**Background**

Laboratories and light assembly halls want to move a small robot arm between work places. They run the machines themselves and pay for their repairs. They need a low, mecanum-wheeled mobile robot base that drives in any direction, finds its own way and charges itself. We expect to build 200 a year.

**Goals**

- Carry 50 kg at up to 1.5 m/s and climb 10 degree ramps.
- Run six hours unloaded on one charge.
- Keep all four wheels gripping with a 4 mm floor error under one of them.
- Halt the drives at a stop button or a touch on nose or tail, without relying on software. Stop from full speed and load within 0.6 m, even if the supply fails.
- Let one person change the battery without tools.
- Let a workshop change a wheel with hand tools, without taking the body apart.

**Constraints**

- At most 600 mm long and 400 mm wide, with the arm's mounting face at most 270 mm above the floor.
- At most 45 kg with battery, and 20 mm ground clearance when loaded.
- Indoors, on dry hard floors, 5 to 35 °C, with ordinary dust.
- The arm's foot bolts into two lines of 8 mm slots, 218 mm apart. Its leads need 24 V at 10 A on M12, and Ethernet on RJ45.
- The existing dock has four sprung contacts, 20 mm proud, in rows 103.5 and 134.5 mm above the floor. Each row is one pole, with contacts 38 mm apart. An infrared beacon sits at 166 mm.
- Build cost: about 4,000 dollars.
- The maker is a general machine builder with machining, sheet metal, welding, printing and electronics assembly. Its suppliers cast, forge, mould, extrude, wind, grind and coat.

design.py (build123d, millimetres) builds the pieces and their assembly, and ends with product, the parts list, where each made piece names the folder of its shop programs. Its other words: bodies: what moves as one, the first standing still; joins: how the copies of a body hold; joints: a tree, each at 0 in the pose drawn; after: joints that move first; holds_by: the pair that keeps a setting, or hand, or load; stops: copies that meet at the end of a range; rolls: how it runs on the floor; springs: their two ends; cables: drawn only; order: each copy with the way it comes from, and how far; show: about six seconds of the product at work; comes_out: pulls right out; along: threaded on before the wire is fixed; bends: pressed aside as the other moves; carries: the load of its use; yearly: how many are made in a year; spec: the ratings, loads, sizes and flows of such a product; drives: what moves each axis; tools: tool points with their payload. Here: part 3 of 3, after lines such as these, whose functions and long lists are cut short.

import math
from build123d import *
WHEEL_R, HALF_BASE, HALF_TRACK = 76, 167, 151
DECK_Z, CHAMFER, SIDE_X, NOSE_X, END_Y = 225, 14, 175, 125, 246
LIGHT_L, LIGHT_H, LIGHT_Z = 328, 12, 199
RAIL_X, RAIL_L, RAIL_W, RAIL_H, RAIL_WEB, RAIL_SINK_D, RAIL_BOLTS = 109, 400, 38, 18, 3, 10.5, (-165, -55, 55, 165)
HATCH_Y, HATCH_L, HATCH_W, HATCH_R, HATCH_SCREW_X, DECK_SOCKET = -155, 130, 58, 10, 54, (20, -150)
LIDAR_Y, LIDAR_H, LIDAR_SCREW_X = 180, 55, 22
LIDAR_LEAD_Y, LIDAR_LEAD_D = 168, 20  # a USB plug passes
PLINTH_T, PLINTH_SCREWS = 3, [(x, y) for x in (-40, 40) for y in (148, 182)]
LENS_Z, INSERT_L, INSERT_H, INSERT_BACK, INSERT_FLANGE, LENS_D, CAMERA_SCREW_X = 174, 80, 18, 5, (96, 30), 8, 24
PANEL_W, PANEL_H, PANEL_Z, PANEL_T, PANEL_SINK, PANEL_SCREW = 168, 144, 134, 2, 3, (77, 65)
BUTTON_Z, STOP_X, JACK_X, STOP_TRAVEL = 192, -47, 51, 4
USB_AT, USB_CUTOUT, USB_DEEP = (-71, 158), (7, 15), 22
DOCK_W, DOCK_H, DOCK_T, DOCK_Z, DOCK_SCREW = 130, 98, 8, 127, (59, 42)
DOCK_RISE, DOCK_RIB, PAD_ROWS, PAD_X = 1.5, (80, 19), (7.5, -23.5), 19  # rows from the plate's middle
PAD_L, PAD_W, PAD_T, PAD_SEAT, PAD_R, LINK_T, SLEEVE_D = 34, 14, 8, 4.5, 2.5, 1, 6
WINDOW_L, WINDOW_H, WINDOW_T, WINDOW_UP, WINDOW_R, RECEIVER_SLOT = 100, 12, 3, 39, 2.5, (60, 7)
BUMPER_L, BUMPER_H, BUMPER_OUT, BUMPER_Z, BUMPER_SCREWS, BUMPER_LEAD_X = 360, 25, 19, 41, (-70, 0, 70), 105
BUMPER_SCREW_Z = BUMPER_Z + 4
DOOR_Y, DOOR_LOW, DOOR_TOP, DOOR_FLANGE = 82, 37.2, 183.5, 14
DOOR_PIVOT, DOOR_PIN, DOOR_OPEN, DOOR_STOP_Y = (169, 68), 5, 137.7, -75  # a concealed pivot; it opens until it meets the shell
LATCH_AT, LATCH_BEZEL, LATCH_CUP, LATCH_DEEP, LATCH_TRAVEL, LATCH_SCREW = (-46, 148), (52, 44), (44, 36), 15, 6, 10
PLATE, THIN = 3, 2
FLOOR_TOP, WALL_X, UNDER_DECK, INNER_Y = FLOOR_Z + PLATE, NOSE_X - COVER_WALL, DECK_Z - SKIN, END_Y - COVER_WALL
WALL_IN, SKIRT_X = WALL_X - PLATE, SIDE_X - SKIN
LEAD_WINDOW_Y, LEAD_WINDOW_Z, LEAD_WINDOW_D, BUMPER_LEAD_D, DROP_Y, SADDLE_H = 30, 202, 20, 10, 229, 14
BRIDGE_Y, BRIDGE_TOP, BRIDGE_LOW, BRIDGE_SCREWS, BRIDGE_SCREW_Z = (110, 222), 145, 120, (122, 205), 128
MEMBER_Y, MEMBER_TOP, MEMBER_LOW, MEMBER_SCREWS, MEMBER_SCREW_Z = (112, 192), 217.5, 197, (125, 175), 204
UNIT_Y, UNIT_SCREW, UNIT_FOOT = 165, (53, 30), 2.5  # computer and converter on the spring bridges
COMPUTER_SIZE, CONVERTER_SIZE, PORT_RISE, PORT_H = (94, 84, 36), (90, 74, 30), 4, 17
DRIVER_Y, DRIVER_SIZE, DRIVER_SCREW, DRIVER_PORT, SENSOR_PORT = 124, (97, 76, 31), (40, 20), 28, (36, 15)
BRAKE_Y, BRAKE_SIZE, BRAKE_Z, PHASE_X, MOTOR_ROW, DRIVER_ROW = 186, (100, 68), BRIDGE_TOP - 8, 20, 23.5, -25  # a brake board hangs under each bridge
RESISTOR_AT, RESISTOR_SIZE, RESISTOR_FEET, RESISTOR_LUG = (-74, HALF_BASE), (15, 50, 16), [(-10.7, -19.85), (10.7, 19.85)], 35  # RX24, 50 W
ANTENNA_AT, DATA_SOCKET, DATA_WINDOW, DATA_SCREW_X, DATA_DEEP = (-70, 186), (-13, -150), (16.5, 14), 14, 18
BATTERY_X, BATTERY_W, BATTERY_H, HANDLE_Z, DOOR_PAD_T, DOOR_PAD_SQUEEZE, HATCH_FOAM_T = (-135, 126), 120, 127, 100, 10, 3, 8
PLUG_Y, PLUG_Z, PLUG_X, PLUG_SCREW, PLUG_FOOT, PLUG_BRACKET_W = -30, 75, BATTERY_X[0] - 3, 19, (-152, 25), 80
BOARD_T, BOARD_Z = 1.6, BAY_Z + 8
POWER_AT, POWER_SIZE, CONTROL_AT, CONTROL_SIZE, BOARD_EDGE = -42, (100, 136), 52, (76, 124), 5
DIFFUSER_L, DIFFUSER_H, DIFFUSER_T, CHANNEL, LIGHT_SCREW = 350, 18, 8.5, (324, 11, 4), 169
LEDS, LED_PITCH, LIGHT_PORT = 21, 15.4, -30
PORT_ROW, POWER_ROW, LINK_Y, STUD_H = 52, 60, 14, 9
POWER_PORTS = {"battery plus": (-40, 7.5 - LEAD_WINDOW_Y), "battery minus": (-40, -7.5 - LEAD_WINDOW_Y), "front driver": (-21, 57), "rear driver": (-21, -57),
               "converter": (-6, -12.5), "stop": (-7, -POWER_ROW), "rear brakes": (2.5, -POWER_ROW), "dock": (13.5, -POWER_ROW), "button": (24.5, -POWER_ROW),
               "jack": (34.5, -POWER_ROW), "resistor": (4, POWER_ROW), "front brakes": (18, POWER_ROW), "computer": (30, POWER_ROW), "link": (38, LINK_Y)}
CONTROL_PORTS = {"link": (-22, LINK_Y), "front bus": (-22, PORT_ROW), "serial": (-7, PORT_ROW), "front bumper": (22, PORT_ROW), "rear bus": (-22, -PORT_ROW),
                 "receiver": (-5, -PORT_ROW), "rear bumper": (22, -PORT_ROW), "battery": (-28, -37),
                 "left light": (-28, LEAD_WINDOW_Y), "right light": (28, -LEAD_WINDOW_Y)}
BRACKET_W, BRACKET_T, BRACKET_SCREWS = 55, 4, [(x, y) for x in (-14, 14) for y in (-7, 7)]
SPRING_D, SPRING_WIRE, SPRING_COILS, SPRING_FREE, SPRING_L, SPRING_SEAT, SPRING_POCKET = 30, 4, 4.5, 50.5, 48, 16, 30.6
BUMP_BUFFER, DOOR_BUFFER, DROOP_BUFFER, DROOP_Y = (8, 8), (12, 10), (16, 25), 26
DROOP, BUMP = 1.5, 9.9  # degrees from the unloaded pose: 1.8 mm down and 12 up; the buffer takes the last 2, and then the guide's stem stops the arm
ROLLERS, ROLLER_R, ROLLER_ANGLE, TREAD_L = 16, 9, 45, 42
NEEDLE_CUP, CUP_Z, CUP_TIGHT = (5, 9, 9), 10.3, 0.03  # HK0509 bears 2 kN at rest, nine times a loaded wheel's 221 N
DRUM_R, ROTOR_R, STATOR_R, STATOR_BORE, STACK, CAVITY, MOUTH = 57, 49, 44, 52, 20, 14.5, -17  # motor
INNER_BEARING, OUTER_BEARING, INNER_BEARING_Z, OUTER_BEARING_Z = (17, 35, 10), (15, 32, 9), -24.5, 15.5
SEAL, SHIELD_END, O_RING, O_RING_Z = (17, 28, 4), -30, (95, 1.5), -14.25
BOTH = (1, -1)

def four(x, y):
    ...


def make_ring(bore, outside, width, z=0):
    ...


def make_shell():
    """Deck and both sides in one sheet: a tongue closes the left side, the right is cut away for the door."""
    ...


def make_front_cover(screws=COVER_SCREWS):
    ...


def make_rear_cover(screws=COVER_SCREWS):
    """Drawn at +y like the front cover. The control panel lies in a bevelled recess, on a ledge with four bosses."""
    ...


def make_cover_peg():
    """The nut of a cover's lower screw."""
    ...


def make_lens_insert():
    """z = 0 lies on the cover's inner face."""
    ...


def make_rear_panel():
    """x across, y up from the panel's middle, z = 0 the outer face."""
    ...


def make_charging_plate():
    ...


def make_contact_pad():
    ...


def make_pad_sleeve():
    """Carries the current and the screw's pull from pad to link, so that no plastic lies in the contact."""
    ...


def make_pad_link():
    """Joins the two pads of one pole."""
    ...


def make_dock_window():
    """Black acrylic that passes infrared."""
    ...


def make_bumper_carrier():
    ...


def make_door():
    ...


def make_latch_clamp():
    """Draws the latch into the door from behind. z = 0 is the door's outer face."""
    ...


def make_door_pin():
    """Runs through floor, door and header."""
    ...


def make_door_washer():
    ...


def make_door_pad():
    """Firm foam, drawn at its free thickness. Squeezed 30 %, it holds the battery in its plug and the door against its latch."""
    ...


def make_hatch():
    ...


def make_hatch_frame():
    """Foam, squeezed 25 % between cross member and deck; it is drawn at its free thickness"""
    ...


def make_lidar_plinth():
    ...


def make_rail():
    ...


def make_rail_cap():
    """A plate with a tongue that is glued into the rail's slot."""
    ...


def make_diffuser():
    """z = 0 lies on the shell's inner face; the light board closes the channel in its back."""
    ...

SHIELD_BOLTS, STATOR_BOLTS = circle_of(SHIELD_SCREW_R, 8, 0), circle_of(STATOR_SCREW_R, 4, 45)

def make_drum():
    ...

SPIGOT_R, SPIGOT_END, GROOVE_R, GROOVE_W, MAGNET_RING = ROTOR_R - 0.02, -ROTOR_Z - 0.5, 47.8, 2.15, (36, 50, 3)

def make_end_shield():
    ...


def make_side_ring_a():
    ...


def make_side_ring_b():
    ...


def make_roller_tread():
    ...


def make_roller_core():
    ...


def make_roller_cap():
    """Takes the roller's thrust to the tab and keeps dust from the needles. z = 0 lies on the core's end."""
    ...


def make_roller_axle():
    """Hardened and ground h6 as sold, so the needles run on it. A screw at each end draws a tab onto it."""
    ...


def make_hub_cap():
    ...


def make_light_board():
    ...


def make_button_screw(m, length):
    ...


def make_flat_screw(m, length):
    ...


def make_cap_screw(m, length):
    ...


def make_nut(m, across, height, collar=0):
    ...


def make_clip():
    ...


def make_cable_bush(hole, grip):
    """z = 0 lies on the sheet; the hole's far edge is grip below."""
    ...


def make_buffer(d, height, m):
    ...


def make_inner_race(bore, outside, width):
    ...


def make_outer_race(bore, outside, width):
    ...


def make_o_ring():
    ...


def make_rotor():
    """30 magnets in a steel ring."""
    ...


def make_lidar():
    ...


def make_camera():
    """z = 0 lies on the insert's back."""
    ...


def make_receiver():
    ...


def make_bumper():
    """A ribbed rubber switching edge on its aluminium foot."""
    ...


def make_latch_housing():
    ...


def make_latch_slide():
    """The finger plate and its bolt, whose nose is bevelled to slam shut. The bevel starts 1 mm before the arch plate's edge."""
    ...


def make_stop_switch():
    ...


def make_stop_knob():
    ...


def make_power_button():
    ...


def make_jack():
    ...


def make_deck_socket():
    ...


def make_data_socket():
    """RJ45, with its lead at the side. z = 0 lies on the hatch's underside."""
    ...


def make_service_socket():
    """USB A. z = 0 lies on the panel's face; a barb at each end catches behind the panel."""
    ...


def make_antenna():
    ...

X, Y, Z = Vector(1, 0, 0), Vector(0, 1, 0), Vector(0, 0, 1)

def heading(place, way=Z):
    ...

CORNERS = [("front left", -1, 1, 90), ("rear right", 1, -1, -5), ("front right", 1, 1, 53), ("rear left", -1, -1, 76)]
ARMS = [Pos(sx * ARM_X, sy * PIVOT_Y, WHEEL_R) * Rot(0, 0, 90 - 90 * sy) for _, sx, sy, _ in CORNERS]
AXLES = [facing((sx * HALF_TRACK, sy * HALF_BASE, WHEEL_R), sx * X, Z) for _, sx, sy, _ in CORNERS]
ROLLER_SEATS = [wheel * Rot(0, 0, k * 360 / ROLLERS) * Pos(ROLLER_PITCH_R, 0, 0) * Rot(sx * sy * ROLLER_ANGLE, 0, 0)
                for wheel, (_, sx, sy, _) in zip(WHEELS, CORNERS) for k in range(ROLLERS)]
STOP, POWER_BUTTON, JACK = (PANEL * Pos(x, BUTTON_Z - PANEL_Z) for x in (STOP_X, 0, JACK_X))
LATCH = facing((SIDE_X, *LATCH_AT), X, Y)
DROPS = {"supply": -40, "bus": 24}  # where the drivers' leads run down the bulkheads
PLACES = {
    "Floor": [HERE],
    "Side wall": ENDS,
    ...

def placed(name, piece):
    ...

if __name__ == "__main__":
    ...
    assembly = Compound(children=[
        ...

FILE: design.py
        *placed("Outboard bearing inner ring", make_inner_race(*OUTER_BEARING)),  # Outboard bearing inner ring
        *placed("Outboard bearing outer ring", make_outer_race(*OUTER_BEARING)),  # Outboard bearing outer ring
        *placed("Drum", make_drum()),  # Drum
        *placed("Rotor", make_rotor()),  # Rotor
        *placed("End shield", make_end_shield()),  # End shield
        *placed("Encoder ring", make_ring(*MAGNET_RING)),  # Encoder ring
        *placed("Shaft seal", make_ring(*SEAL)),  # Shaft seal
        *placed("O-ring", make_o_ring()),  # O-ring
        *placed("Shield screw", make_flat_screw(3, 10)),  # Shield screw
        *placed("Side ring A", make_side_ring_a()),  # Side ring A
        *placed("Side ring B", make_side_ring_b()),  # Side ring B
        *placed("Ring screw", make_button_screw(4, 8)),  # Ring screw
        *placed("Roller tread", make_roller_tread()),  # Roller tread
        *placed("Roller core", make_roller_core()),  # Roller core
        *placed("Roller bearing", make_ring(NEEDLE_CUP[0] + 0.03, *NEEDLE_CUP[1:])),  # Roller bearing
        *placed("Roller cap", make_roller_cap()),  # Roller cap
        *placed("Roller axle", make_roller_axle()),  # Roller axle
        *placed("Roller screw", make_cap_screw(3, 8)),  # Roller screw
        *placed("Hub cap", make_hub_cap()),  # Hub cap
        *placed("Cap screw", make_flat_screw(3, 14)),  # Cap screw
        *placed("Bumper carrier", make_bumper_carrier()),  # Bumper carrier
        *placed("Bumper", make_bumper()),  # Bumper
        *placed("Bumper screw", make_button_screw(4, 12)),  # Bumper screw
        *placed("Bumper bush", make_cable_bush(BUMPER_LEAD_D, 2 * PLATE)),  # Bumper bush
        *placed("Front cover", make_front_cover()),  # Front cover
        *placed("Rear cover", make_rear_cover()),  # Rear cover
        *placed("Cover screw", make_flat_screw(3, 8)),  # Cover screw
        *placed("Cover peg", make_cover_peg()),  # Cover peg
        *placed("Lens insert", make_lens_insert()),  # Lens insert
        *placed("Camera insert", make_ring(3, 4, 5, -5)),  # Camera insert
        *placed("Camera", make_camera()),  # Camera
        *placed("Camera screw", make_button_screw(3, 6)),  # Camera screw
        *placed("Antenna", make_antenna()),  # Antenna
        *placed("Panel insert", make_ring(4, 5, 6, -6)),  # Panel insert
        *placed("Rear panel", make_rear_panel()),  # Rear panel
        *placed("Panel screw", make_button_screw(4, 8)),  # Panel screw
        *placed("Charging plate", make_charging_plate()),  # Charging plate
        *placed("Charging plate insert", make_ring(3, 4, 5, -5)),  # Charging plate insert
        *placed("Charging plate screw", make_button_screw(3, 6)),  # Charging plate screw
        *placed("Contact pad", make_contact_pad()),  # Contact pad
        *placed("Pad sleeve", make_pad_sleeve()),  # Pad sleeve
        *placed("Pad link", make_pad_link()),  # Pad link
        *placed("Pad screw", make_button_screw(3, 10)),  # Pad screw
        *placed("Dock window", make_dock_window()),  # Dock window
        *placed("Dock receiver", make_receiver()),  # Dock receiver
        *placed("Stop switch", make_stop_switch()),  # Stop switch
        *placed("Stop knob", make_stop_knob()),  # Stop knob
        *placed("Power button", make_power_button()),  # Power button
        *placed("Button nut", make_nut(16, 19, 3)),  # Button nut
        *placed("Charge jack", make_jack()),  # Charge jack
        *placed("Jack nut", make_nut(8, 13, 4)),  # Jack nut
        *placed("Service socket", make_service_socket()),  # Service socket
        *placed("Door", make_door()),  # Door
        *placed("Door pin", make_door_pin()),  # Door pin
        *placed("Door clip", make_clip()),  # Door clip
        *placed("Door washer", make_door_washer()),  # Door washer
        *placed("Door stop", make_buffer(*DOOR_BUFFER, 4)),  # Door stop
        *placed("Door pad", make_door_pad()),  # Door pad
        *placed("Latch housing", make_latch_housing()),  # Latch housing
        *placed("Latch slide", make_latch_slide()),  # Latch slide
        *placed("Latch clamp", make_latch_clamp()),  # Latch clamp
        *placed("Latch screw", make_button_screw(3, 6)),  # Latch screw
        *placed("Shell", make_shell()),  # Shell
        *placed("Shell screw", make_button_screw(3, 6)),  # Shell screw
        *placed("Diffuser", make_diffuser()),  # Diffuser
        *placed("Light board", make_light_board()),  # Light board
        *placed("Light screw", make_button_screw(3, 8)),  # Light screw
        *placed("Rail", make_rail()),  # Rail
        *placed("Rail screw", make_button_screw(5, 10)),  # Rail screw
        *placed("Rail cap", make_rail_cap()),  # Rail cap
        *placed("Hatch frame", make_hatch_frame()),  # Hatch frame
        *placed("Hatch", make_hatch()),  # Hatch
        *placed("Hatch screw", make_button_screw(3, 6)),  # Hatch screw
        *placed("Deck socket", make_deck_socket()),  # Deck socket
        *placed("Socket nut", make_nut(12, 18, 6)),  # Socket nut
        *placed("Data socket", make_data_socket()),  # Data socket
        *placed("Data socket screw", make_button_screw(3, 6)),  # Data socket screw
        *placed("Plinth standoff", make_ring(3, 4.2, 8)),  # Plinth standoff
        *placed("Lidar plinth", make_lidar_plinth()),  # Lidar plinth
        *placed("Plinth screw", make_button_screw(3, 10)),  # Plinth screw
        *placed("Lidar", make_lidar()),  # Lidar
        *placed("Lidar screw", make_flat_screw(3, 10)),  # Lidar screw
    ])

# ================================================================ the product
def every(*names):
    return [f"{name}-{i + 1}" for name in names for i in range(len(PLACES[name]))]


def share(k, parts, *names):
    """The k-th of so many equal shares of each piece's copies: those of one corner, end, side or roller."""
    return [f"{name}-{k * (n := len(PLACES[name]) // parts) + i + 1}" for name in names for i in range(len(PLACES[name]) // parts)]


def pairs(first, second, how):
    """Joins each copy of the first piece to the copy of the second that carries it."""
    many, few = every(first), every(second)
    return [[copy, few[i * len(few) // len(many)], how] for i, copy in enumerate(many)]


def put(copies, way=None, travel=30):
    step = {"put": [copies] if isinstance(copies, str) else copies}
    return step if way is None else {**step, "from": way, "travel": travel}


def group(name, steps, **way_in):
    return [{"group": name, "steps": steps}, {"put": ["@" + name], **way_in}]


def tapped(m, points, z0, z1):
    return [{"male": False, "d": m, "pitch": {3: 0.5, 4: 0.7, 16: 1}[m], "from": [*p, z0], "to": [*p, z1]} for p in points]


def stud(d, pitch, z0, z1):
    return [{"male": True, "d": d, "pitch": pitch, "from": [0, 0, z0], "to": [0, 0, z1]}]


def unit(name, finish, grams, material=None, **more):
    return {"bought": name, "finish": finish, "grams": grams, **({"material": material} if material else {}), **more}


GREY, PALE, BLACK, ALU = "#8a8c90 paint", "#c2c3c0 plastic", "black paint", "aluminium"
S235, S355, AL5052, AL6061, POM = "mild steel S235", "structural steel S355", "aluminium 5052-H32", "aluminium 6061-T6", "acetal (POM)"
MADE = [
    *[(name, S235, GREY) for name in ("Floor", "Side wall", "Bulkhead", "Fender", "Arch plate", "Door header", "Floor hatch")],
    *[(name, S235, "zinc steel") for name in ("Spring bridge", "Plug bracket")],
    *[(name, S355, "zinc steel") for name in ("Pivot bracket", "Side ring A", "Side ring B")],
    ("Cross member", S235, BLACK), ("Bumper carrier", S235, BLACK), ("Tray", AL5052, ALU), ("Runner", POM, "white plastic"),
    ("Shell", "steel DC01", GREY), ("Door", "steel DC01", GREY), ("Latch clamp", "steel DC01", "zinc steel"), ("Door washer", POM, "black plastic"),
    ("Door pad", "foam", "black rubber"), ("Door pin", "alloy steel 42CrMo4", "zinc steel"),
    ("Front cover", "ABS", GREY), ("Rear cover", "ABS", GREY), ("Lens insert", "ABS", GREY), ("Rear panel", AL5052, GREY), ("Hatch", AL5052, GREY),
    ("Hatch frame", "foam", "black rubber"), ("Cover peg", "brass C360", "brass"),
    ("Charging plate", "ABS", PALE), ("Contact pad", "brass C360", "nickel"), ("Pad link", "brass C260", "brass"), ("Pad sleeve", "brass C360", "brass"),
    ("Dock window", "acrylic", "#1c1c1a plastic"),
    ("Diffuser", "acrylic", "#d4d6d0 plastic"), ("Rail", "aluminium 6063-T6", ALU), ("Rail cap", "ASA", "black plastic"), ("Lidar plinth", AL5052, GREY),
    ("Swing arm", AL6061, ALU), ("Axle clamp", AL6061, ALU), ("Pivot bush", "phosphor bronze", "bronze"), ("Spring guide", AL6061, ALU),
    ("Spring", "spring steel", "blackened steel"),
    ("Axle", "alloy steel 42CrMo4", "blackened steel"), ("Stator carrier", AL6061, ALU), ("Drum", AL6061, "black anodised aluminium"),
    ("End shield", AL6061, "black anodised aluminium"),
    ("Hub cap", "ABS", GREY),
    ("Roller tread", "TPU", "#4a4a4a rubber"), ("Roller core", AL6061, ALU), ("Roller cap", POM, "black plastic"),
    ("Roller axle", "hardened shaft steel", "steel"),
    *[(name, "FR4", "green") for name in ("Power board", "Control board", "Brake board")], ("Light board", "FR4", "white"),
]
STANDARD = {
    "ISO7380 M3x6": ["Board screw", "Unit screw", "Encoder screw", "Camera screw", "Charging plate screw", "Latch screw", "Shell screw", "Hatch screw",
                     "Plug screw", "Tray screw", "Resistor screw", "Brake board screw", "Data socket screw"],
    "ISO10642 M3x8": ["Cover screw"], "ISO7380 M3x8": ["Light screw"], "ISO7380 M3x10": ["Pad screw", "Plinth screw"],
    "ISO7380 M4x6": ["Floor hatch screw"],
    "ISO7380 M4x8": ["Ring screw", "Panel screw", "Member screw", "Plug bracket screw"], "ISO7380 M4x10": ["Driver screw"],
    "ISO7380 M4x12": ["Runner screw", "Bumper screw"],
    "ISO7380 M5x10": ["Guide screw", "Rail screw", "Bridge screw"], "ISO7380 M5x14": ["Bracket screw"], "ISO4762 M6x25": ["Clamp screw"],
    "ISO10642 M3x10": ["Stator screw", "Shield screw", "Lidar screw"], "ISO10642 M3x14": ["Cap screw"],
    "ISO4762 M3x8": ["Roller screw"], "ISO7040 M5": ["Bracket nut"], "ISO7040 M8": ["Pivot nut"], "ISO7089 M8": ["Pivot washer"],
    "ISO4035 M12x1": ["Socket nut"], "ISO4035 M8x1": ["Jack nut"],
    "CLINCH M5": ["Clinch nut", "Bridge nut"], "CLINCH M4": ["Floor nut", "Member nut", "Plug bracket nut"],
    "CLINCH M3": ["Tray nut", "Shell nut", "Hatch nut"], "STANDOFF M3x8": ["Board standoff", "Plinth standoff", "Brake standoff"],
    "INSERT M4x6": ["Panel insert"], "INSERT M3x5": ["Camera insert", "Charging plate insert"], "DIN6799 4": ["Door clip"],
    "ORING 95x1.5": ["O-ring"], "JACK 5.5x2.1": ["Charge jack"],
    "BEARING 6003": ["Inboard bearing inner ring", "Inboard bearing outer ring"],
    "BEARING 6002": ["Outboard bearing inner ring", "Outboard bearing outer ring"],
}
FINISHES = {"Charge jack": "nickel", "Roller screw": "zinc steel"}
MOTOR = "frameless outer-rotor BLDC motor 98 x 20, 24 V 100 W, 5 Nm, 200 rpm, with Hall sensors"
ENCODER = "magnetic ring encoder 4096 counts, 5 V"
LATCH_UNIT = "flush slide latch 52 x 44, spring loaded"
STOP_UNIT = "emergency stop switch 16 mm, latching, 2 NC, 30 V 3 A"
UNITS = {
    "Stator": unit(MOTOR, "copper", 640, threads=tapped(3, STATOR_BOLTS, -STACK / 2, STACK / 2)),
    "Rotor": unit(MOTOR, "steel", 210),
    "Encoder": unit(ENCODER, "green plastic", 12),
    "Encoder ring": unit(ENCODER, "black plastic", 10),
    "Roller bearing": unit("drawn cup needle bearing HK0509, 5 x 9 x 9, greased", "steel", 2, "bearing steel 100Cr6"),
    "Shaft seal": unit("radial shaft seal 17 x 28 x 4", "black rubber", 3, "rubber NBR"),
    "Lead grommet": unit("silicone cable sleeve 14 x 0.8 x 5", "black rubber", 0.2, "silicone"),
    "Lead bush": unit("nylon cable bush 8 x 9 x 6", "black plastic", 0.3, "PA6"),
    "Wall bush": unit("rubber cable bush 17 x 20 x 6", "black rubber", 0.9, "rubber EPDM"),
    "Bumper bush": unit("rubber cable bush 7 x 10 x 6", "black rubber", 0.4, "rubber EPDM"),
    "Bulkhead saddle": unit("wide self-adhesive wire saddle 19 high", "white plastic", 1, "PA6"),
    "Wall saddle": unit("self-adhesive wire saddle 19 high", "white plastic", 0.7, "PA6"),
    "Key": unit("parallel key DIN 6885 A 5 x 5 x 10", "steel", 2, "steel C45"),
    "Pivot screw": unit("shoulder screw ISO 7379 10 x 55 M8, hardened and ground", "blackened steel", 48, "alloy steel 42CrMo4",
                        threads=stud(8, 1.25, -BRACKET_W, -BRACKET_W - 13)),
    "Bump stop": unit("rubber buffer 8 x 8 with M3 stud", "black rubber", 1, "rubber NR", threads=stud(3, 0.5, 0, -6)),
    "Bracket pin": unit("spring pin ISO 8752 4 x 8", "blackened steel", 0.5, "spring steel"),
    "Door stop": unit("rubber buffer 12 x 10 with M4 stud", "black rubber", 3, "rubber NR", threads=stud(4, 0.7, 0, -6)),
    "Droop stop": unit("polyurethane buffer 16 x 25, 95 Shore A, with M4 stud", "black rubber", 9, "TPU", threads=stud(4, 0.7, 0, -6)),
    "Battery": unit("LiFePO4 battery pack 25.6 V 20 Ah with BMS protection (60 A, 100 A peak), thermistor and CAN fuel gauge", "#23262b plastic", 6000),
    "Battery plug": unit("keyed blind-mate battery connector, floating contacts, 2 x 75 A and 4 signal poles, M3 inserts", "#d9a400 plastic", 35,
                         threads=tapped(3, [(s * PLUG_SCREW, 0) for s in BOTH], 0, 3)),
    "Motor driver": unit("dual hub servo driver 18 to 36 V, 2 x 15 A, CAN", "black anodised aluminium", 300, threads=tapped(4, four(*DRIVER_SCREW), 0, 8)),
    "Computer": unit("embedded computer 8 GB with fan behind a guard, IMU, Wi-Fi, Ethernet and gamepad receiver, 12 to 36 V 15 W",
                     "black anodised aluminium", 380),
    "Converter": unit("DC converter, 18 to 36 V in, 24 V 10 A out", ALU, 330),
    "Brake resistor": unit("aluminium-clad brake resistor RX24, 3.9 ohm 50 W", "#c9a23a paint", 32, "aluminium"),
    "Data socket": unit("RJ45 Ethernet panel socket with lead and two M3 inserts", "black plastic", 10,
                        threads=tapped(3, [(s * DATA_SCREW_X, 0) for s in BOTH], -5, 0)),
    "Service socket": unit("snap-in USB A panel socket with lead, 5 V 0.5 A", "black plastic", 4, "PA6"),
    "Antenna": unit("self-adhesive Wi-Fi antenna 40 x 10 with coaxial lead", "black plastic", 1),
    "Lidar": unit("360 degree lidar sensor, 5 V 3 W", "black plastic", 220, threads=tapped(3, [(s * LIDAR_SCREW_X, 0) for s in BOTH], 0, 8)),
    "Camera": unit("USB camera module 5 V 1 W", "black plastic", 18),
    "Dock receiver": unit("infrared docking sensor 5 V", "black plastic", 8),
    "Bumper": unit("safety edge switch 360 x 25 with 8k2 end resistor", "black rubber", 192,
                   threads=[{"male": False, "d": 4, "pitch": 0.7, "from": [x, 0, BUMPER_SCREW_Z - BUMPER_Z], "to": [x, 7, BUMPER_SCREW_Z - BUMPER_Z]}
                            for x in BUMPER_SCREWS]),
    "Latch housing": unit(LATCH_UNIT, "nickel", 60, "zinc", threads=tapped(3, [(s * LATCH_SCREW, 0) for s in BOTH], -LATCH_DEEP, 6 - LATCH_DEEP)),
    "Latch slide": unit(LATCH_UNIT, "nickel", 30, "zinc"),
    "Stop switch": unit(STOP_UNIT, "black plastic", 18, threads=stud(16, 1, 0, -14)),
    "Stop knob": unit(STOP_UNIT, "#c8141e plastic", 7),
    "Power button": unit("metal push button switch 16 mm, latching, 36 V 5 A", "stainless steel", 18, threads=stud(16, 1, 0, -14)),
    "Button nut": unit("panel nut M16 x 1, 19 across flats", "nickel", 3, "brass", threads=tapped(16, [(0, 0)], 0, 3)),
    "Deck socket": unit("M12 power socket 24 V 12 A", "nickel", 12, threads=stud(12, 1, 0, -10)),
}

N_ROLLERS = len(ROLLER_SEATS)
ON_ARM = ("Swing arm", "Pivot bush", "Axle clamp", "Clamp screw", "Axle", "Lead grommet", "Lead bush", "Key", "Stator carrier", "Stator", "Stator screw",
          "Encoder", "Encoder screw", "Inboard bearing inner ring", "Outboard bearing inner ring")
ON_WHEEL = ("Drum", "Rotor", "End shield", "Encoder ring", "Shaft seal", "O-ring", "Shield screw", "Inboard bearing outer ring", "Outboard bearing outer ring",
            "Ring screw", "Roller axle", "Roller screw", "Hub cap", "Cap screw")
RINGS = every("Side ring A", "Side ring B")
ROLLER_NAMES = [f"{name} roller {i + 1}" for name, *_ in CORNERS for i in range(ROLLERS)]


def wheel_steps(k):
    """One hub motor with its mecanum rim, built on the bench."""
    name, sx, *_ = CORNERS[k]
    out, mine = sx * X, lambda *names: share(k, 4, *names)
    steps = [put(mine("Axle")), put(mine("Lead grommet", "Key"), Z, 12), put(mine("Lead bush"), -out, 10), put(mine("Stator carrier"), out, 30),
             put(mine("Stator"), -out, 110), put(mine("Stator screw"), out, 20),
             put(mine("Encoder"), -out, 100), put(mine("Encoder screw"), -out, 15),
             *group(f"{name} drum", [put(mine("Drum")), put(mine("Outboard bearing inner ring", "Outboard bearing outer ring"), -out, 45),
                                     put(mine("Rotor"), -out, 35)], **{"from": out, "travel": 50}),
             *group(f"{name} shield", [put(mine("End shield")), put(mine("Inboard bearing inner ring", "Inboard bearing outer ring"), out, 20),
                                       put(mine("Encoder ring"), out, 10),
                                       put(mine("Shaft seal"), -out, 10), put(mine("O-ring"), out, 10)], **{"from": -out, "travel": 85}),
             put(mine("Shield screw"), -out, 20), put(RINGS[2 * k + 1], -out, 85), put(mine("Ring screw")[4:], -out, 15)]
    # The rollers are screwed to the inner ring; the outer ring then drops on over all sixteen, so none is forced between two tabs.
    outer_screws = []
    for i in range(k * ROLLERS, (k + 1) * ROLLERS):
        along, one = heading(ROLLER_SEATS[i]), lambda *names: share(i, N_ROLLERS, *names)
        ends = [put(copy, s * along, 15) for name in ("Roller bearing", "Roller cap") for copy, s in zip(one(name), BOTH)]
        # The tread is moulded on the primed core, not slid over it
        steps += [*group(ROLLER_NAMES[i], [put(one("Roller core")), put(one("Roller tread"), along, 45), *ends, put(one("Roller axle"), along, 50)],
                         **{"from": heading(ROLLER_SEATS[i], X), "travel": 20}), put(one("Roller screw")[1], -along, 12)]
        outer_screws.append(put(one("Roller screw")[0], along, 12))
    return steps + [put(RINGS[2 * k], out, 30), put(mine("Ring screw")[:4], out, 15), *outer_screws, put(mine("Hub cap"), out, 15),
                    put(mine("Cap screw"), out, 20)]


def hooked_in(at, angle, *moves):
    """Goes in slantwise, rear end first, and is then swung home about an upright line."""
    slant = Y.rotate(Axis.Z, -angle)
    return {"turn": {"at": [*at, 0], "axis": -Z, "angle": angle}, "path": [slant * moves[0], X * moves[1]]}


def sideways(name, travel=20):
    """Screws that go in from the right and from the left."""
    return [put([copy for copy, place in zip(every(name), PLACES[name]) if place.position.X * s > 0], s * X, travel) for s in BOTH]


def pegged(k):
    """The lower screws of the k-th cover, each with its peg run on from inside. They have a nylon patch and take 0.15 Nm."""
    screws, pegs = every("Cover screw")[::2][k::2], every("Cover peg")[k::2]
    return [step for screw, peg, s in zip(screws, pegs, BOTH) for step in (put(screw, s * X, 20), put(peg, -s * X, 10))]


def nutted(name, k, nut, **way_in):
    """The k-th copy of a sheet piece, with its clinch nuts pressed in beforehand."""
    count = len(PLACES[name])
    nuts = [put(copy, heading(PLACES[nut][every(nut).index(copy)]), 10) for copy in share(k, count, nut)]
    return group(f"{name.lower()} {k + 1}", [put(share(k, count, name)), *nuts], **way_in)


def one_by_one(name, travel):
    """Each copy goes in along its own axis."""
    return [put(copy, heading(place), travel) for copy, place in zip(every(name), PLACES[name])]


# Screws in the wheels, the suspension and the frame go in with threadlocker, which also seals the motors' through holes. Axle clamps 5 Nm, roller screws 1 Nm.
ORDER = [put("Floor-1"), put(every("Floor nut"), -Z, 10), *nutted("Bulkhead", 0, "Tray nut", path=[Z * 20]), *nutted("Bulkhead", 1, "Tray nut", path=[Z * 20])]
for k, s in enumerate(BOTH):
    ORDER += nutted("Side wall", k, "Clinch nut", path=[X * s * 10, Z * 200])
ORDER += [*[put(share(k, 4, "Fender"), corner[2] * Y, 60) for k, corner in enumerate(CORNERS)], put("Door header-1", X, 60)]
ORDER += [put(share(k, 4, "Arch plate"), corner[1] * X, 20) for k, corner in enumerate(CORNERS)]
# The frame is welded in a jig. The shell's nuts are pressed in afterwards, into holes that are drilled from the floor's datum.
ORDER += [*one_by_one("Shell nut", 10), *one_by_one("Wall bush", 15), put(every("Runner"), X, 320), put(every("Runner screw"), -Z, 20),
          put("Door stop-1", Z, 15),
          *nutted("Plug bracket", 0, "Plug bracket nut", path=[Z * 200]), put(every("Plug bracket screw"), -Z, 15), put("Battery plug-1", X, 340),
          put(every("Plug screw"), -X, 40)]
for k, s in enumerate(BOTH):
    ORDER += [put(share(k, 2, "Bumper carrier"), s * Y), put(share(k, 2, "Bumper"), s * Y), put(share(k, 2, "Bumper screw", "Bumper bush"), -s * Y, 20)]
ORDER += [{"put": share(k, 4, "Pivot bracket"), "path": [Z * 25, Y * corner[2] * 180]} for k, corner in enumerate(CORNERS)]
ORDER += [put(every("Bracket pin"), -Z, 12), put(every("Bracket screw"), -Z, 20)]
for s in BOTH:
    ORDER += [{"put": [copy for copy, place in zip(every("Bracket nut"), PLACES["Bracket nut"]) if place.position.Y * s > 0], "path": [Z * 25, Y * s * 180]}]
ORDER += [put(every("Droop stop"), Z, 200)]
for k, (name, sx, sy, _) in enumerate(CORNERS):
    bushes = share(k, 4, "Pivot bush")
    ORDER += [*group(f"{name} swing arm", [put(share(k, 4, "Swing arm")), put(bushes[0], -sx * X, 20), put(bushes[1], sx * X, 20)],
                     **{"from": Z, "travel": 40}),
              put(share(k, 4, "Pivot screw"), sx * X, 80), put(share(k, 4, "Pivot washer"), -sx * X, 18), put(share(k, 4, "Pivot nut"), -sx * X, 18)]
ORDER += [put(every("Motor driver"), Z, 200), put(every("Driver screw"), -Z, 15), *one_by_one("Bulkhead saddle", 170), put(every("Spring"), Z, 20)]
for k, s in enumerate(BOTH):
    mine = lambda name: [copy for copy, place in zip(every(name), PLACES[name]) if place.position.Y * s > 0]
    ORDER += group(f"spring bridge {k + 1}", [put(share(k, 2, "Spring bridge")), *one_by_one("Bridge nut", 10)[4 * k:4 * k + 4],
                                              put(mine("Brake standoff"), Z, 12),
                                              put(mine("Spring guide"), -Z), put(mine("Guide screw"), Z, 15), put(mine("Bump stop"), -Z, 15),
                                              put(mine("Brake board"), -Z), put(mine("Brake board screw"), -Z, 15)],
                   path=[Z * 45, Y * s * 150])
ORDER += [*sideways("Bridge screw"), *one_by_one("Wall saddle", 10), put(every("Computer", "Converter", "Brake resistor"), Z, 90),
          put(every("Unit screw", "Resistor screw"), Z, 15),
          *group("board tray", [put("Tray-1"), put(every("Board standoff"), -Z, 12), put(every("Power board", "Control board"), Z),
                                put(every("Board screw"), Z, 15)], **{"from": Z, "travel": 70}),
          put(every("Tray screw"), Z, 15),
          *group("front cross member", [put("Cross member-1"), *one_by_one("Member nut", 10)[:4], put(every("Plinth standoff"), -Z, 12)], path=[Y * 140]),
          *group("rear cross member", [put("Cross member-2"), *one_by_one("Member nut", 10)[4:], put(every("Hatch nut"), -Z, 10)], path=[Y * -140]),
          *sideways("Member screw")]
# The deck sockets' leads are laid to the converter and the computer while the frame is open; the shell is lowered over the hatch.
ORDER += [*group("deck hatch", [put("Hatch-1"), put("Deck socket-1", Z, 20), put("Socket nut-1", -Z, 20), put("Data socket-1", -Z, 20),
                                put(every("Data socket screw"), Z, 15)], **{"from": Z, "travel": 30}),
          put(every("Hatch screw"), Z, 15)]
for k, (name, sx, sy, _) in enumerate(CORNERS):
    ORDER += group(f"{name} wheel unit", wheel_steps(k), path=[Z * -2, X * sx * 120])
# The motors' leads are plugged in through the floor, before its hatches go on.
ORDER += [put(every("Axle clamp"), -Z, 50), put(every("Clamp screw"), -Z, 60), put(every("Floor hatch"), -Z, 15), put(every("Floor hatch screw"), -Z, 15)]
# The covers slide on and off between the fitted wheels: their pegs run into the side walls' slots, and the two upper screws of each keep it there.
ORDER += [*group("nose", [put("Front cover-1"), *pegged(0), put("Lens insert-1", -Y), put(every("Camera insert"), -Y, 10), put("Camera-1", -Y),
                          put(every("Camera screw"), -Y, 15), put("Antenna-1", -Y, 15)], **{"from": Y, "travel": 90}),
          *group("tail", [put("Rear cover-1"), *pegged(1), put(every("Panel insert"), -Y, 15)], **{"from": -Y, "travel": 90}),
          *[put(share(k, 2, "Cover screw")[1::2], s * X, 20) for k, s in enumerate(BOTH)],
          *group("control panel", [put("Charging plate-1"), put(every("Charging plate insert"), Y, 10), put("Rear panel-1", Y),
                                   put(every("Charging plate screw"), Y, 15),
                                   put(every("Contact pad"), -Y, 15), put(every("Pad sleeve"), Y, 15), put(every("Pad link"), Y, 15),
                                   put(every("Pad screw"), Y, 15),
                                   put("Dock window-1", -Y, 15), put("Dock receiver-1", Y, 15), put(every("Stop switch", "Stop knob"), -Y, 45),
                                   put(every("Power button", "Charge jack", "Service socket"), -Y, 40),
                                   put(every("Button nut", "Jack nut"), Y, 40)], **{"from": -Y, "travel": 50}), put(every("Panel screw"), -Y, 15)]
ORDER += [put("Battery-1", X, 320),
          *group("battery door", [put("Door-1"), put("Door pad-1", -X, 15),
                                  {"put": every("Latch housing", "Latch slide"), **hooked_in((SIDE_X, LATCH_AT[0] - LATCH_BEZEL[0] / 2), 25, 36, 20)},
                                  put("Latch clamp-1", -X, 25), put(every("Latch screw"), -X, 15)], **hooked_in((SIDE_X, -DOOR_Y), 15, 12, 40)),
          put(every("Door washer"), X, 20), put("Door pin-1", Z, 165), put(every("Door clip"), X, 15), put("Hatch frame-1", Z, 15),
          *group("lit shell", [put("Shell-1"), *[put(share(k, 2, name), -s * X, 15) for k, s in enumerate(BOTH)
                                                 for name in ("Diffuser", "Light board", "Light screw")]], **{"from": Z, "travel": 200}),
          *sideways("Shell screw"), put(every("Rail"), Z), put(every("Rail screw"), Z), put(every("Rail cap"), Y, 15),
          *group("lidar", [put("Lidar plinth-1"), put("Lidar-1", Z, 15), put(every("Lidar screw"), -Z, 15)], **{"from": Z, "travel": 20}),
          put(every("Plinth screw"), Z, 15)]


def run(d, *corners, body="frame"):
    """Points and directions along straight runs between the corners, with round bends."""
    corners, radius = [Vector(c) for c in corners], 3.6 * d
    ways = [(b - a).normalized() for a, b in zip(corners, corners[1:])]
    points = [[body, corners[0], ways[0]]]
    for corner, into, out in zip(corners[1:], ways, ways[1:]):
        half = math.radians(into.get_angle(out)) / 2
        leg, middle = radius * math.tan(half), corner + (out - into).normalized() * radius * (1 / math.cos(half) - 1)
        points += [[body, corner - into * leg, into], [body, middle, (into + out).normalized()], [body, corner + out * leg, out]]
    return points + [[body, corners[-1], ways[-1]]]


def cable(d, colour, *corners):
    return {"d": d, "finish": f"{colour} rubber", "through": run(d, *corners)}


def port(name, height, ports=POWER_PORTS, dx=0, dy=0):
    """A socket on a board, and the corner above it at which its lead turns away."""
    x, y = ports[name][0] + (POWER_AT if ports is POWER_PORTS else CONTROL_AT) + dx, ports[name][1] + dy
    return [(x, y, BOARD_Z + BOARD_T), (x, y, height)]


def control(name, height):
    return port(name, height, CONTROL_PORTS)


def motor_lead(k, d, colour, start, corners):
    """From the motor through the hollow axle, and in a loop that takes the arm's swing to its socket. corners: as at the front right wheel."""
    name, sx, sy, _ = CORNERS[k]
    on_axle = lambda *point: (AXLES[k] * Pos(*point)).position
    bore = on_axle(0, *start[1:])
    points = run(d, on_axle(*start), bore, *[(sx * x, bore.Y if y is None else sy * y, z) for x, y, z in corners])
    return {"d": d, "finish": f"{colour} rubber", "through": [[f"{name} arm", *point[1:]] for point in points[:7]] + points[8:]}


def service_loop(x, reach, ys, z):
    """Corners of a sideways loop in a lead that runs aft."""
    return [(x, ys[0], z), (x + reach, ys[0], z), (x + reach, ys[1], z), (x, ys[1], z)]


def cores(pitch):
    return (("red", pitch / 2), ("black", -pitch / 2))


DRIVER_TOP, DRIVER_IN, DRIVER_OUT = FLOOR_TOP + DRIVER_SIZE[2] + PORT_RISE, DRIVER_Y - DRIVER_PORT, DRIVER_Y + DRIVER_PORT

SENSOR_Y, SENSOR_Z, BRAKE_FACE = DRIVER_Y + DRIVER_SIZE[1] / 2 + PORT_RISE, FLOOR_TOP + SENSOR_PORT[1], BRAKE_Z - BOARD_T
PORT_Z, PANEL_Y, LUG_Z, PLUG_TOP = BRIDGE_TOP + PORT_H, PANEL_SINK - END_Y, BRIDGE_TOP + RESISTOR_SIZE[2] / 2, PLUG_Z + 8
COMPUTER_Y, CONVERTER_Y = ([UNIT_Y + s * (size[1] / 2 + PORT_RISE) for s in (-1, 1)] for size in (COMPUTER_SIZE, CONVERTER_SIZE))
BASE_RUN, LOW_RUN, MID_RUN, HIGH_RUN, TOP_RUN, LIGHT_X = 187, BUTTON_Z, 199, 206, 212, SKIRT_X - DIFFUSER_T - BOARD_T
LOOP_REACH, LOOP_Y, WIDE_LOOP_Y, USB_RUN_X, USB_RUN = 58, (-135, -165), (-122, -178), -104, 175
STUD_X, STUD_Z = POWER_AT + POWER_PORTS["battery plus"][0], BOARD_Z + BOARD_T + STUD_H
# Heavy leads are drawn core by core; a sheathed lead holds all the cores of its job. Each ends in a keyed plug or a ring lug, which is not drawn
CABLES = [
    # battery: 10 mm2 to the studs, and its fuel gauge's CAN
    *[cable(6.5, colour, *[(x, POWER_PORTS[stud_name][1], STUD_Z) for x in (STUD_X, STUD_X - 8)],
            *[(x, PLUG_Y + dy, z) for x, z in ((-110, LEAD_WINDOW_Z - 2.5), (-146, LEAD_WINDOW_Z - 2.5), (-146, PLUG_TOP))])
      for (colour, dy), stud_name in zip(cores(6.8), ("battery plus", "battery minus"))],
    cable(3, "purple", *control("battery", TOP_RUN), *[(x, PLUG_Y, z) for x, z in ((-96, TOP_RUN), (-112, HIGH_RUN), (-152, HIGH_RUN), (-152, PLUG_TOP))]),
    # drivers: 4 mm2 of supply, and CAN
    *[cable(4.5, colour, *port(name, TOP_RUN, dx=dx), *[(DROPS["supply"] + dx, s * DRIVER_IN, z) for z in (TOP_RUN, DRIVER_TOP)])
      for name, s in (("front driver", 1), ("rear driver", -1)) for colour, dx in cores(7.2)],
    *[cable(3, "purple", *control(name, LOW_RUN), *[(DROPS["bus"], s * DRIVER_IN, z) for z in (LOW_RUN, DRIVER_TOP)])
      for name, s in (("front bus", 1), ("rear bus", -1))],
    # motors: phases from driver to brake board and on to the motor, then Hall sensors and encoder
    *[cable(4.5, "black", *[(sx * PHASE_X, sy * y, z) for y, z in ((DRIVER_OUT, DRIVER_TOP), (DRIVER_OUT, 80), (BRAKE_Y + DRIVER_ROW, 100),
                                                                   (BRAKE_Y + DRIVER_ROW, BRAKE_FACE))]) for _, sx, sy, _ in CORNERS],
    *[motor_lead(k, 4.5, "black", (STATOR_BORE / 2, -1.6, -1.8),
                 [(40, None, WHEEL_R), *[(PHASE_X, BRAKE_Y + MOTOR_ROW, z) for z in (WHEEL_R, BRAKE_FACE)]]) for k in range(4)],
    *[motor_lead(k, 3, "grey", (19.5, 2.15, -5.8),
                 [(50, None, WHEEL_R), (50, None, 112), (46, 195, 112), *[(SENSOR_PORT[0], y, SENSOR_Z) for y in (195, SENSOR_Y)]]) for k in range(4)],
    # coils of the brake boards' relays, and the brake resistor
    *[cable(2.5, "yellow", *port(name, BASE_RUN), (-20, s * DRIVER_IN, BASE_RUN), (-20, s * DRIVER_IN, 105),
            *[(0, s * (BRAKE_Y + DRIVER_ROW), z) for z in (105, BRAKE_FACE)]) for name, s in (("front brakes", 1), ("rear brakes", -1))],
    cable(2.5, "orange", *port("resistor", BASE_RUN, dx=-2), (RESISTOR_AT[0], 114, BASE_RUN),
          *[(RESISTOR_AT[0], y, LUG_Z) for y in (114, RESISTOR_AT[1] - RESISTOR_LUG)]),
    cable(2.5, "orange", *port("resistor", BASE_RUN, dx=2), (-68, 114, BASE_RUN), (RESISTOR_AT[0], 216, BASE_RUN),
          *[(RESISTOR_AT[0], y, LUG_Z) for y in (216, RESISTOR_AT[1] + RESISTOR_LUG)]),
    # rear panel: stop button, power button, charge jack, dock pads, dock receiver. Their loops, and the USB lead's, let the panel be drawn out and unplugged.
    cable(3, "yellow", *port("stop", LOW_RUN), (-52, -100, LOW_RUN), *service_loop(STOP_X, -LOOP_REACH, WIDE_LOOP_Y, LOW_RUN),
          (STOP_X, PANEL_Y + 32, BUTTON_Z)),
    cable(3, "blue", *port("button", LOW_RUN), (0, -100, LOW_RUN), *service_loop(0, -LOOP_REACH, LOOP_Y, LOW_RUN), (0, PANEL_Y + 26, BUTTON_Z)),
    cable(4, "black", *port("jack", MID_RUN), *service_loop(JACK_X, LOOP_REACH, WIDE_LOOP_Y, MID_RUN), (JACK_X, -205, BUTTON_Z),
          (JACK_X, PANEL_Y + 13, BUTTON_Z)),
    *[cable(2.5, colour, *port("dock", BASE_RUN, dx=dx), (dx - 10, -DRIVER_IN, BASE_RUN),
            *service_loop(dx - 19, -LOOP_REACH, (LOOP_Y[0] - dx, LOOP_Y[1] + dx), BASE_RUN), (dx - 19, -DROP_Y, BASE_RUN),
            (dx - 19, -DROP_Y, DOCK_Z + row + 38), (0, -DROP_Y, DOCK_Z + row + 16), (0, -DROP_Y, DOCK_Z + row), (0, PANEL_Y + LINK_T, DOCK_Z + row))
      for (colour, dx), row in zip(cores(5), PAD_ROWS)],
    cable(2.5, "grey", *control("receiver", LOW_RUN), *service_loop(30, LOOP_REACH, LOOP_Y, LOW_RUN), (30, 2 - DROP_Y, LOW_RUN),
          (30, 2 - DROP_Y, DOCK_Z + WINDOW_UP), (30, PANEL_Y + 5, DOCK_Z + WINDOW_UP)),
    # converter: 2.5 mm2 in, and 1.5 mm2 out to the deck socket
    *[cable(3.5, colour, *port("converter", HIGH_RUN, dx=dx), *[(dx - 28, y, z) for y, z in ((-103, HIGH_RUN), (-103, PORT_Z), (-CONVERTER_Y[0], PORT_Z))])
      for colour, dx in cores(5)],
    *[cable(3, colour, *[(DECK_SOCKET[0] + dx, y, z) for y, z in ((-CONVERTER_Y[1], PORT_Z), (-221, PORT_Z), (-221, 190.5), (DECK_SOCKET[1], 190.5),
                                                                  (DECK_SOCKET[1], MEMBER_TOP + THIN - 14))]) for colour, dx in cores(3.6)],
    # computer: supply, serial line, Ethernet to the deck, USB to the rear panel, camera, antenna
    cable(3.5, "black", *port("computer", LOW_RUN), (-12, 96, LOW_RUN), (-12, 96, PORT_Z), (-12, COMPUTER_Y[0], PORT_Z)),
    cable(3, "grey", *control("serial", LOW_RUN), (36, 96, LOW_RUN), (36, 96, PORT_Z), (36, COMPUTER_Y[0], PORT_Z)),
    cable(4.5, "blue", *[(x, y, HIGH_RUN) for x, y in ((DATA_SOCKET[0], DATA_SOCKET[1] + 9), (DATA_SOCKET[0], -122), (11, -80), (11, 98))],
          (11, 98, PORT_Z), (11, COMPUTER_Y[0], PORT_Z)),
    cable(3.5, "grey", (USB_AT[0], PANEL_Y + USB_DEEP, USB_AT[1]), (USB_AT[0], -205, USB_AT[1]), (USB_RUN_X, LOOP_Y[1], PORT_Z),
          (USB_RUN_X, LOOP_Y[0], PORT_Z), (USB_AT[0], LOOP_Y[0], PORT_Z), (USB_AT[0], LOOP_Y[1], USB_RUN), (USB_RUN_X, LOOP_Y[1], USB_RUN),
          (USB_RUN_X, 104, USB_RUN), (-30, 104, PORT_Z), (-30, COMPUTER_Y[0], PORT_Z)),
    # A loop in the camera's lead and in the antenna's lets the front cover be drawn off before they are unplugged.
    cable(3, "black", (18, 231, LENS_Z - 9), (85, 231, LENS_Z - 9), (85, 231, LOW_RUN), (36, 223, LOW_RUN), (36, 223, PORT_Z + 3),
          (36, COMPUTER_Y[1], PORT_Z + 3)),
    cable(1.4, "black", (ANTENNA_AT[0], INNER_Y - 1, ANTENNA_AT[1]), (ANTENNA_AT[0], 235, ANTENNA_AT[1]), (ANTENNA_AT[0], 235, 130), (-24, 235, 130),
          (-24, 235, PORT_Z), (-24, COMPUTER_Y[1], PORT_Z)),
    # The lidar's lead goes in with the computer and waits in the deck's hole; its loop lets the lidar be lifted and plugged from below.
    cable(3.5, "black", (0, LIDAR_LEAD_Y, DECK_Z + PLINTH_T), *[(x, y, MID_RUN) for x, y in ((0, LIDAR_LEAD_Y), (-80, 150), (-80, 195), (-34, 195), (-34, 226))],
          (-34, 226, PORT_Z), (-34, COMPUTER_Y[1], PORT_Z)),
    # bumpers
    cable(3, "black", *control("front bumper", LOW_RUN), (BUMPER_LEAD_X, 110, LOW_RUN), (BUMPER_LEAD_X, DROP_Y, LOW_RUN),
          (BUMPER_LEAD_X, DROP_Y, BUMPER_SCREW_Z), (BUMPER_LEAD_X, END_Y, BUMPER_SCREW_Z)),
    cable(3, "black", *control("rear bumper", LOW_RUN), (74, -114, LOW_RUN), (74, -114, 150), (-BUMPER_LEAD_X, -114, 150), (-BUMPER_LEAD_X, -DROP_Y, 160),
          (-BUMPER_LEAD_X, -DROP_Y, BUMPER_SCREW_Z),
          (-BUMPER_LEAD_X, -END_Y, BUMPER_SCREW_Z)),
    # light strips, with a loop that lets the shell be lifted to unplug them; and the link between the boards
    *[cable(1.6, colour, *port(name, LIGHT_Z, CONTROL_PORTS, dy=s * dy),
            *[(s * x, s * (y + dy), LIGHT_Z) for x, y in ((135 + dy, LIGHT_PORT), (135 + dy, -130), (151 - dy, -130), (151 - dy, LIGHT_PORT),
                                                          (LIGHT_X, LIGHT_PORT))])
      for name, s in (("right light", 1), ("left light", -1)) for colour, dy in (("white", -1.1), ("black", 1.1))],
    cable(4.5, "grey", *port("link", MID_RUN), *control("link", MID_RUN)[::-1]),
]

product = {
    "name": "Mecanum-wheeled mobile robot base",
    "yearly": 200,
    "pieces": {
        **{name: {"folder": name.lower().replace(" ", "_"), "material": material, "finish": finish} for name, material, finish in MADE},
        **{name: {"bought": size, **({"finish": FINISHES[name]} if name in FINISHES else {})} for size, names in STANDARD.items() for name in names},
        **UNITS,
    },
    "bodies": {
        "frame": ["Floor-1"],
        **{f"{name} arm": share(k, 4, *ON_ARM) for k, (name, *_) in enumerate(CORNERS)},
        **{f"{name} wheel": share(k, 4, *ON_WHEEL) + RINGS[2 * k:2 * k + 2] for k, (name, *_) in enumerate(CORNERS)},
        **{name: share(i, N_ROLLERS, "Roller tread", "Roller core", "Roller bearing", "Roller cap") for i, name in enumerate(ROLLER_NAMES)},
        "door": every("Door", "Door pad", "Latch housing", "Latch clamp", "Latch screw"),
        "latch": ["Latch slide-1"],
        "battery": ["Battery-1"],
        "stop knob": ["Stop knob-1"],
    },
    "joins": [
        # MIG stitch welds
        *[[copy, "Floor-1", "weld"] for copy in every("Bulkhead", "Side wall")],
        *[[bulkhead, wall, "weld"] for bulkhead in every("Bulkhead") for wall in every("Side wall")],
        *[[f"Fender-{k + 1}", "Side wall-1" if corner[1] > 0 else "Side wall-2", "weld"] for k, corner in enumerate(CORNERS)],
        *pairs("Arch plate", "Fender", "weld"),
        *[["Door header-1", copy, "weld"] for copy in ("Side wall-1", "Arch plate-2", "Arch plate-3")],
        # self-clinching fasteners
        *[join for nut, sheet in (("Clinch nut", "Side wall"), ("Floor nut", "Floor"), ("Tray nut", "Bulkhead"), ("Shell nut", "Arch plate"),
                                  ("Bridge nut", "Spring bridge"), ("Member nut", "Cross member"), ("Plug bracket nut", "Plug bracket"),
                                  ("Board standoff", "Tray"), ("Brake standoff", "Spring bridge")) for join in pairs(nut, sheet, "press")],
        *[[copy, "Cross member-1", "press"] for copy in every("Plinth standoff")], *[[copy, "Cross member-2", "press"] for copy in every("Hatch nut")],
        # The knurled inserts are melted in, not pressed cold
        *pairs("Panel insert", "Rear cover", "press"), *pairs("Camera insert", "Lens insert", "press"),
        *pairs("Charging plate insert", "Charging plate", "press"),
        *pairs("Wall bush", "Side wall", "press"), *pairs("Bumper bush", "Floor", "press"),
        *pairs("Bulkhead saddle", "Bulkhead", "glue"), *pairs("Wall saddle", "Side wall", "glue"),
        *pairs("Pivot bush", "Swing arm", "press"), *pairs("Bracket pin", "Floor", "press"),
        *pairs("Inboard bearing outer ring", "End shield", "press"), *pairs("Outboard bearing outer ring", "Drum", "press"),
        *pairs("Shaft seal", "End shield", "press"),
        # The leads are potted in this bush with silicone, which seals the axle and relieves them
        *pairs("Lead bush", "Axle", "press"), *pairs("Lead grommet", "Axle", "glue"),
        # retaining compound; epoxy for the magnets
        *pairs("Rotor", "Drum", "glue"), *pairs("Stator carrier", "Axle", "glue"), *pairs("Encoder ring", "End shield", "glue"),
        *pairs("Roller tread", "Roller core", "overmould"), *pairs("Roller bearing", "Roller core", "press"),
        *pairs("Roller cap", "Roller core", "press"),
        # The diffusers lie in an elastic bond of MS polymer, 0.5 mm thick, which lets the acrylic grow on the steel.
        *pairs("Diffuser", "Shell", "glue"),
        *pairs("Rail cap", "Rail", "glue"), ["Lens insert-1", "Front cover-1", "glue"], ["Door pad-1", "Door-1", "glue"],
        ["Dock window-1", "Charging plate-1", "glue"], ["Dock receiver-1", "Charging plate-1", "glue"], ["Hatch frame-1", "Cross member-2", "glue"],
        ["Antenna-1", "Front cover-1", "glue"], ["Service socket-1", "Rear panel-1", "snap"],
    ],
    "joints": [
        *[{"name": f"{name} swing", "type": "hinge", "on": "frame", "moves": f"{name} arm", "at": ARMS[k].position, "axis": sy * X, "range": [-DROOP, BUMP]}
          for k, (name, sx, sy, _) in enumerate(CORNERS)],
        *[{"name": f"{name} drive", "type": "hinge", "on": f"{name} arm", "moves": f"{name} wheel", "at": AXLES[k].position, "axis": -X}
          for k, (name, *_) in enumerate(CORNERS)],
        *[{"name": name, "type": "hinge", "on": f"{CORNERS[i // ROLLERS][0]} wheel", "moves": name, "at": ROLLER_SEATS[i].position,
           "axis": heading(ROLLER_SEATS[i])} for i, name in enumerate(ROLLER_NAMES)],
        # The latch holds the door shut only; open, it swings freely
        {"name": "door", "type": "hinge", "on": "frame", "moves": "door", "at": [*DOOR_PIVOT, DOOR_LOW], "axis": Z, "range": [0, DOOR_OPEN],
         "after": {"latch": LATCH_TRAVEL}, "holds_by": ["Latch slide-1", "Arch plate-2"]},
        # The latch's return spring and the stop button's catch lie inside those bought units
        {"name": "latch", "type": "slide", "on": "door", "moves": "latch", "at": LATCH.position, "axis": Y, "range": [0, LATCH_TRAVEL],
         "holds_by": ["Latch slide-1", "Latch housing-1"]},
        {"name": "battery", "type": "slide", "on": "frame", "moves": "battery", "at": [0, 0, HANDLE_Z], "axis": X, "range": [0, 320], "comes_out": True,
         "after": {"latch": LATCH_TRAVEL, "door": DOOR_OPEN}},
        {"name": "stop button", "type": "slide", "on": "frame", "moves": "stop knob", "at": STOP.position, "axis": Y, "range": [0, STOP_TRAVEL],
         "holds_by": ["Stop knob-1", "Stop switch-1"]},
    ],
    "stops": [
        *[{"joint": f"{name} swing", "at": at, "between": share(k, 4, "Swing arm", stop)} for k, (name, *_) in enumerate(CORNERS)
          for at, stop in ((-DROOP, "Droop stop"), (BUMP, "Spring guide"))],
        {"joint": "door", "at": 0, "between": ["Door-1", "Door stop-1"]}, {"joint": "door", "at": DOOR_OPEN, "between": ["Door-1", "Shell-1"]},
        *[{"joint": "latch", "at": at, "between": ["Latch slide-1", "Latch housing-1"]} for at in (0, LATCH_TRAVEL)],
        {"joint": "battery", "at": 0, "between": ["Battery-1", "Battery plug-1"]},
        *[{"joint": "stop button", "at": at, "between": ["Stop knob-1", "Stop switch-1"]} for at in (0, STOP_TRAVEL)],
    ],
    "bends": [share(k, 4, "Bump stop", "Swing arm") for k in range(4)],
    "springs": [{"copy": f"Spring-{k + 1}", "from": [f"{name} arm", PLACES["Spring"][k].position],
                 "to": ["frame", PLACES["Spring"][k].position + Z * SPRING_L]} for k, (name, *_) in enumerate(CORNERS)],
    "drives": [{"joint": f"{name} drive", "by": share(k, 4, "Stator", "Rotor"), "rated": 5, "peak": 12, "speed": 1140, "brake": False}
               for k, (name, *_) in enumerate(CORNERS)],
    # It also moves sideways and turns on the spot, by driving its wheels against each other
    "rolls": {"along": Y, "wheels": [[f"{name} drive", *share(k, 4, "Roller tread")] for k, (name, *_) in enumerate(CORNERS)]},
    # The payload stands on both rails, with its middle between them
    "tools": [{"on": "Rail-1", "at": [0, 0, DECK_Z + RAIL_H], "payload_kg": 50}],
    "carries": [{"on": every("Rail"), "newtons": 490}],
    # Rails. VB: battery, 25.6 V, 60 A from its BMS, on two M5 studs; jack and dock pads charge it at 5 A through diodes and a 7.5 A fuse, so neither is live.
    # VM1, VM2: VB through a 25 A fuse, a 30 A relay and an XT60 plug each, to the two drivers; two motors at their 12 Nm peak draw 24 A.
    # VA: VB through a 15 A fuse and a 16 A relay to the converter, whose 24 V 10 A go to the deck socket.
    # VS: VB through a 3 A fuse and the power button (blue), to the computer, the control board (grey link) and the light strips (white).
    # 5 V 1 A and 3.3 V 0.3 A: made from VS on the control board. Lidar, camera and service socket take 5 V from the computer's USB sockets.
    # Stop chain (yellow): VS; the stop button's two contacts in series, which also drop VA's relay;
    # a switch that the bumpers' comparators hold shut, with no program between;
    # the coils of both VM relays and of the eight brake relays; and the controller's enable, which its watchdog drops. A bumper leaves the arm its supply.
    # The drivers' capacitors are charged through 22 ohms from behind the bumpers' switch. The controller reads VM, and so finds a welded relay.
    # Each driver runs the two motors of its end: phases (black) by way of a brake board, Hall sensors and encoder (grey). CAN (purple) commands it.
    # This base has no holding brakes: stopped on a 10 degree slope it creeps at 0.2 m/s, so it is parked on the level.
    # What the drivers feed back and the battery doesn't take goes, from 31 V up, through a chopper into the brake resistor (orange): 250 W for seconds.
    # The control board also reads the dock receiver, the battery's gauge and the volts at pads and jack. The computer drives its own fan; RS232 links the two.
    "cables": CABLES,
    "order": ORDER,
    "show": [
        {"light": True, "seconds": 0.3},
        {"move": {"roll": 600}, "seconds": 1.6},
        {"move": {"roll": 300, "rear left swing": BUMP, "rear right swing": BUMP}, "seconds": 0.8},
        {"move": {"roll": 0, "rear left swing": 0, "rear right swing": 0, "front left swing": BUMP, "front right swing": BUMP}, "seconds": 0.8},
        {"move": {"front left swing": 0, "front right swing": 0, "latch": LATCH_TRAVEL}, "seconds": 0.4},
        {"move": {"door": 110}, "seconds": 0.7},
        {"move": {"battery": 160}, "seconds": 0.6},
        {"move": {"battery": 0}, "seconds": 0.5},
        {"move": {"door": 0}, "seconds": 0.6},
        {"move": {"latch": 0}, "seconds": 0.2},
    ],
    # The watts are the mean draw without payload; the four motors are rated at 400 together
    "spec": {"size": [360, 530, None], "grams": 40000, "volts": 25.6, "watts": 80, "run_hours": 6},
}
